**Background**

A panel builder assembles low-voltage distribution boards, each two 250 mm fields wide. One supply has to be shared among the outgoing circuits, whose number and position change from board to board. He needs a flat busbar, sold singly and ready to fit, one for each phase.

**Goals**

- Carry 630 A continuously at 400 V, 50 Hz, and stay below 85 °C in still air of 35 °C.
- Give off no more than 16 W per bar at that current, to suit the board's heat budget.
- Survive a fault of 35 kA for 1 s, with a first peak of 2.1 times that value, without staying bent.
- Let feed terminals and device adapters be clamped on from the front, anywhere between the supports, with no machining of the bar on site.

**Constraints**

- The board's insulating supports take standard flat bar up to 30 mm wide and either 5 or 10 mm thick. They hold the bars level, one above the other at 60 mm centres, with the broad faces to the front.
- Each bar has three supports: one at mid-board and one 225 mm to either side. Each pocket is 20 mm long and must stay filled over its whole length.
- Insulating end covers stand 500 mm apart. The bar may slide between them but must never jam as it warms.
- The board needs at least 5.5 mm of air between phases.
- Adapter hooks grip the long edges, which may be rounded by 1 mm at most. No burr may stand on a contact face.
- The board is indoors, dry and locked. Its covers protect against touch.
- Volume is 20,000 bars a year.
- The maker is a metal-cutting shop. It has no extrusion or drawing plant, and its tumbler takes nothing longer than 300 mm.

# The design

**What heats the bar and what bends it**

Two cases size this bar. The first is 630 A all day, which sets how much conductor I need. The second is the fault. Its first peak is 35 × 2.1 = 73.5 kA, and neighbouring bars at 60 mm centres then push or pull on each other with 2 × 10⁻⁷ × 73,500² / 0.06 = 18 kN a metre. That takes both bars at full peak together, which is on the safe side. The bars lie edge to edge, so the force acts along their width, the stiff way.

**Choosing the section**

The supports leave me a short list: 5 or 10 mm thick, up to 30 mm wide. I start with copper, at 2.1 × 10⁻⁵ ohm mm when hard drawn and at 65 °C, and a length near 490 mm, which I settle below.

A 30 × 5 bar has 150 mm². It loses 630² × 2.1 × 10⁻⁵ × 490 / 150 = 27 W, far over the 16 W allowed. A 25 × 10 bar comes close, but by the same sum it loses 16.3 W. It also runs too hot. A new, bright bar sheds about 9 W/m²K in still air, which is my estimate. At 33 W a metre from 0.07 m² of surface, 25 × 10 rises 53 K, to 88 °C.

At 30 × 10 the section is 300 mm², the current density 2.1 A/mm² and the loss 13.6 W. That is the largest bar the supports accept, and by the same sums it stays inside both limits.

Aluminium of the same size has about 1.6 times the resistance and would lose some 22 W. The supports leave no room to make up the difference, so the bar is copper. I choose Cu-ETP, the ordinary conductor grade, which mills stock as flat bar to EN 13601.

**Staying straight after a fault**

The section modulus along the width is 10 × 30² / 6 = 1,500 mm³. A bar running over three supports bends most at the middle one, with a moment of wL²/8 = 18 × 225² / 8 = 114,000 N mm. The stress is 76 MPa.

That number settles the temper. Annealed copper can yield at around 50 MPa and would stay bent. Hard-drawn R300 yields at 250 MPa or more and springs back. The temper must therefore stand on the purchase order, since "copper ETP" alone does not promise it.

There is strength in hand. At 42 kA the force is 26 kN a metre, and even with supports 250 mm apart the stress is 26 × 250² / 8 / 1,500 = 135 MPa. I give 42 kA as the bar's fault figure for bending. The middle support is essential, though. On the two outer ones alone the span is 450 mm, and 35 kA would give 304 MPa. In that arrangement I allow 23 kA, which brings the stress back to about 130 MPa.

The fault also heats the bar. 35 kA over 300 mm² for 1 s warms the copper by nearly 100 K, allowing for its resistance rising as it heats. Starting from a hot bar, it ends around 175 °C, under the 200 °C customarily allowed for bare copper in a short circuit.

**No holes, no sleeve, no plating**

I could drill the bar for bolted taps. The builder decides where the taps go, so any pattern of mine would be wrong for most boards. An 11 mm hole would also leave only 19 × 10 = 190 mm² beside it, at 3.3 A/mm². Clamped terminals need no holes and can sit anywhere, so the bar stays solid from end to end.

A sleeve would insulate it, but would have to be cut away at every tap. With 30 mm bars at 60 mm centres there is already 30 mm of air between phases, where 5.5 mm is needed. The bar stays bare.

Tin plating would keep the contact faces from tarnishing. In a dry indoor board I leave it off: terminal screws crush the high spots of the surface together, and the fitter cleans the contact areas first. The price is that cleaning step, and a bar that I would not offer for damp or corrosive air.

**Length between the end covers**

The outer pockets end 235 mm from mid-board and the covers stand at 250 mm. The bar must fill both pockets even when it has slid against one cover. At 490 mm it has 5 mm free at each end when centred. Pushed fully to one side, its other end lies 240 mm from the middle, still 5 mm beyond the pocket.

From 20 to 77 °C the bar grows 17 × 10⁻⁶ × 490 × 57 = 0.5 mm. The 10 mm of total play takes that easily, along with a saw tolerance of ±0.3 mm.

**From mill bar to finished bar**

At 1.31 kg each, 20,000 bars use about 26 tonnes of copper a year. That does not justify an extrusion line, and a copper mill already draws this section. Drawing gives the size, the hard temper and the flat, bright faces together, so I leave those faces untouched. It also leaves a 0.5 mm radius on the long edges, inside the 1 mm that the adapter hooks accept. Cutting from plate by laser or milling would waste copper and leave four long edges to finish.

The shop saws the drawn bar square against a length stop. Eight bars take 3,920 mm of a 4 m length, which leaves 80 mm for saw cuts and trimming.

Sawing raises a burr just where a terminal or splice may be clamped. I break the edges round both ends by 0.3 mm at 45°. That is smaller than the 0.5 mm corner radius, so the break runs round the corners without a gap. At 490 mm the bar is too long for the tumbler, so each end goes past a non-woven deburring wheel by hand. I reckon on 2 minutes a bar, or about 670 hours a year. I accept that time for the sake of clean contact faces.

The bars are then washed, measured and wrapped in film against tarnish.

**Fitting it**

Nothing is assembled at the factory, and I add no bought parts. With the board isolated, the fitter screws the supports to the frame, cleans the contact areas, lays the bar in from the front and screws on the support caps. Terminals and adapters follow, then the torque and insulation checks, then the covers. To change a bar he isolates the board and works backwards.

**Check against the brief**

- **Loss, 16 W at most:** met. It is 13.6 W at 65 °C, and about 15 W with the bar at 77 °C, the section at its lower tolerance and a few per cent added for alternating current.
- **630 A below 85 °C in 35 °C air:** to be tested. At 30 W a metre from 0.08 m², a bright bar rises about 42 K, to 77 °C. A closed cabinet that warms the air past 35 °C uses up that margin.
- **35 kA for 1 s without staying bent:** the bar meets it by calculation, at 76 MPa against 250 MPa and about 175 °C against 200 °C. The complete set is to be tested, because the middle support takes 1.25 × 18 × 225 = 5.1 kN and may be the weaker part.
- **Clamping anywhere between supports:** met. Both broad faces are flat, bare and unbroken.
- **Supports:** met, with a 30 × 10 mm bar that fills all three pockets at either end of its slide.
- **End covers:** met, with 10 mm of total play against 0.5 mm of growth.
- **Air between phases:** met, 30 mm between bare bars. Terminals that overhang the bar need their own check.
- **Long edges and burrs:** met, with a 0.5 mm radius and 0.3 mm end breaks.
- **20,000 a year in this shop:** met with a saw and a deburring wheel, at the cost of the hand time above.

design.py (build123d, millimetres) builds the pieces and their assembly, and ends with product, the parts list, where each made piece names the folder of its shop programs. Its other words: order: each copy with the way it comes from, and how far; stands: false if it is held, hung or bolted down; mounted: what a wall, door or bench holds; part_of: the larger machine; yearly: how many are made in a year; spec: the ratings, loads, sizes and flows of such a product; tools: tool points with their payload.

FILE: design.py
from build123d import *


# EN 13601 drawn flat bar 30 x 10: fits the supports and terminals of 60 mm busbar systems
WIDTH = 30
THICKNESS = 10
EDGE_RADIUS = 0.5  # left on the long edges by the drawing die
LENGTH = 490  # for a board two 250 mm fields wide
END_BREAK = 0.3  # x 45 degrees round both sawn ends, so that no burr stands on a contact face

RATED_AMPS = 630
DENSITY = 8.91e-3  # g/mm3
RESISTIVITY = 2.1e-5  # ohm mm, hard-drawn copper at 65 C
SECTION = WIDTH * THICKNESS


def make_busbar():
    """Solid, bare and undrilled: the board's supports and terminals clamp on."""
    with BuildPart() as busbar:
        with BuildSketch(Plane.YZ):
            RectangleRounded(THICKNESS, WIDTH, EDGE_RADIUS)
        extrude(amount=LENGTH / 2, both=True)
        chamfer(busbar.faces().filter_by(Axis.X).edges(), END_BREAK)
    return busbar.part


if __name__ == "__main__":
    busbar = make_busbar()
    assembly = Compound(children=[
        Location((0, 0, WIDTH / 2)) * busbar,  # Busbar-1
    ])

product = {
    "name": f"Flat copper busbar {WIDTH} x {THICKNESS} mm, {RATED_AMPS} A",
    "yearly": 20000,
    "part_of": "low-voltage distribution board",
    "stands": False,
    "mounted": ["Busbar-1"],  # clamped in the board's insulating supports
    # Order Cu-ETP in hard temper R300 (yield 250 MPa), which the fault rating needs; the grade here has no temper
    "pieces": {"Busbar": {"folder": "busbar", "material": "copper ETP", "finish": "copper"}},
    "order": [{"put": ["Busbar-1"]}],
    "spec": {
        "size": [LENGTH, THICKNESS, WIDTH],
        "grams": round(DENSITY * SECTION * LENGTH),
        "amps": RATED_AMPS,
        "volts": 400,
        "hz": 50,
        "ka": 42,  # edge to edge at 60 mm centres, on three supports 250 mm apart at most; 23 on two at the ends
        "watts_lost": round(RATED_AMPS**2 * RESISTIVITY * LENGTH / SECTION, 1),
        "cooling": "AN",  # still air
        "ip": 0,  # IP00: the board's covers keep fingers away
        "mates": [["Busbar-1", f"bar {WIDTH}x{THICKNESS}"]],
        "swap": {"pull": [0, -1, 0], "grip": "Busbar-1", "live": False, "tools": True},
    },
}
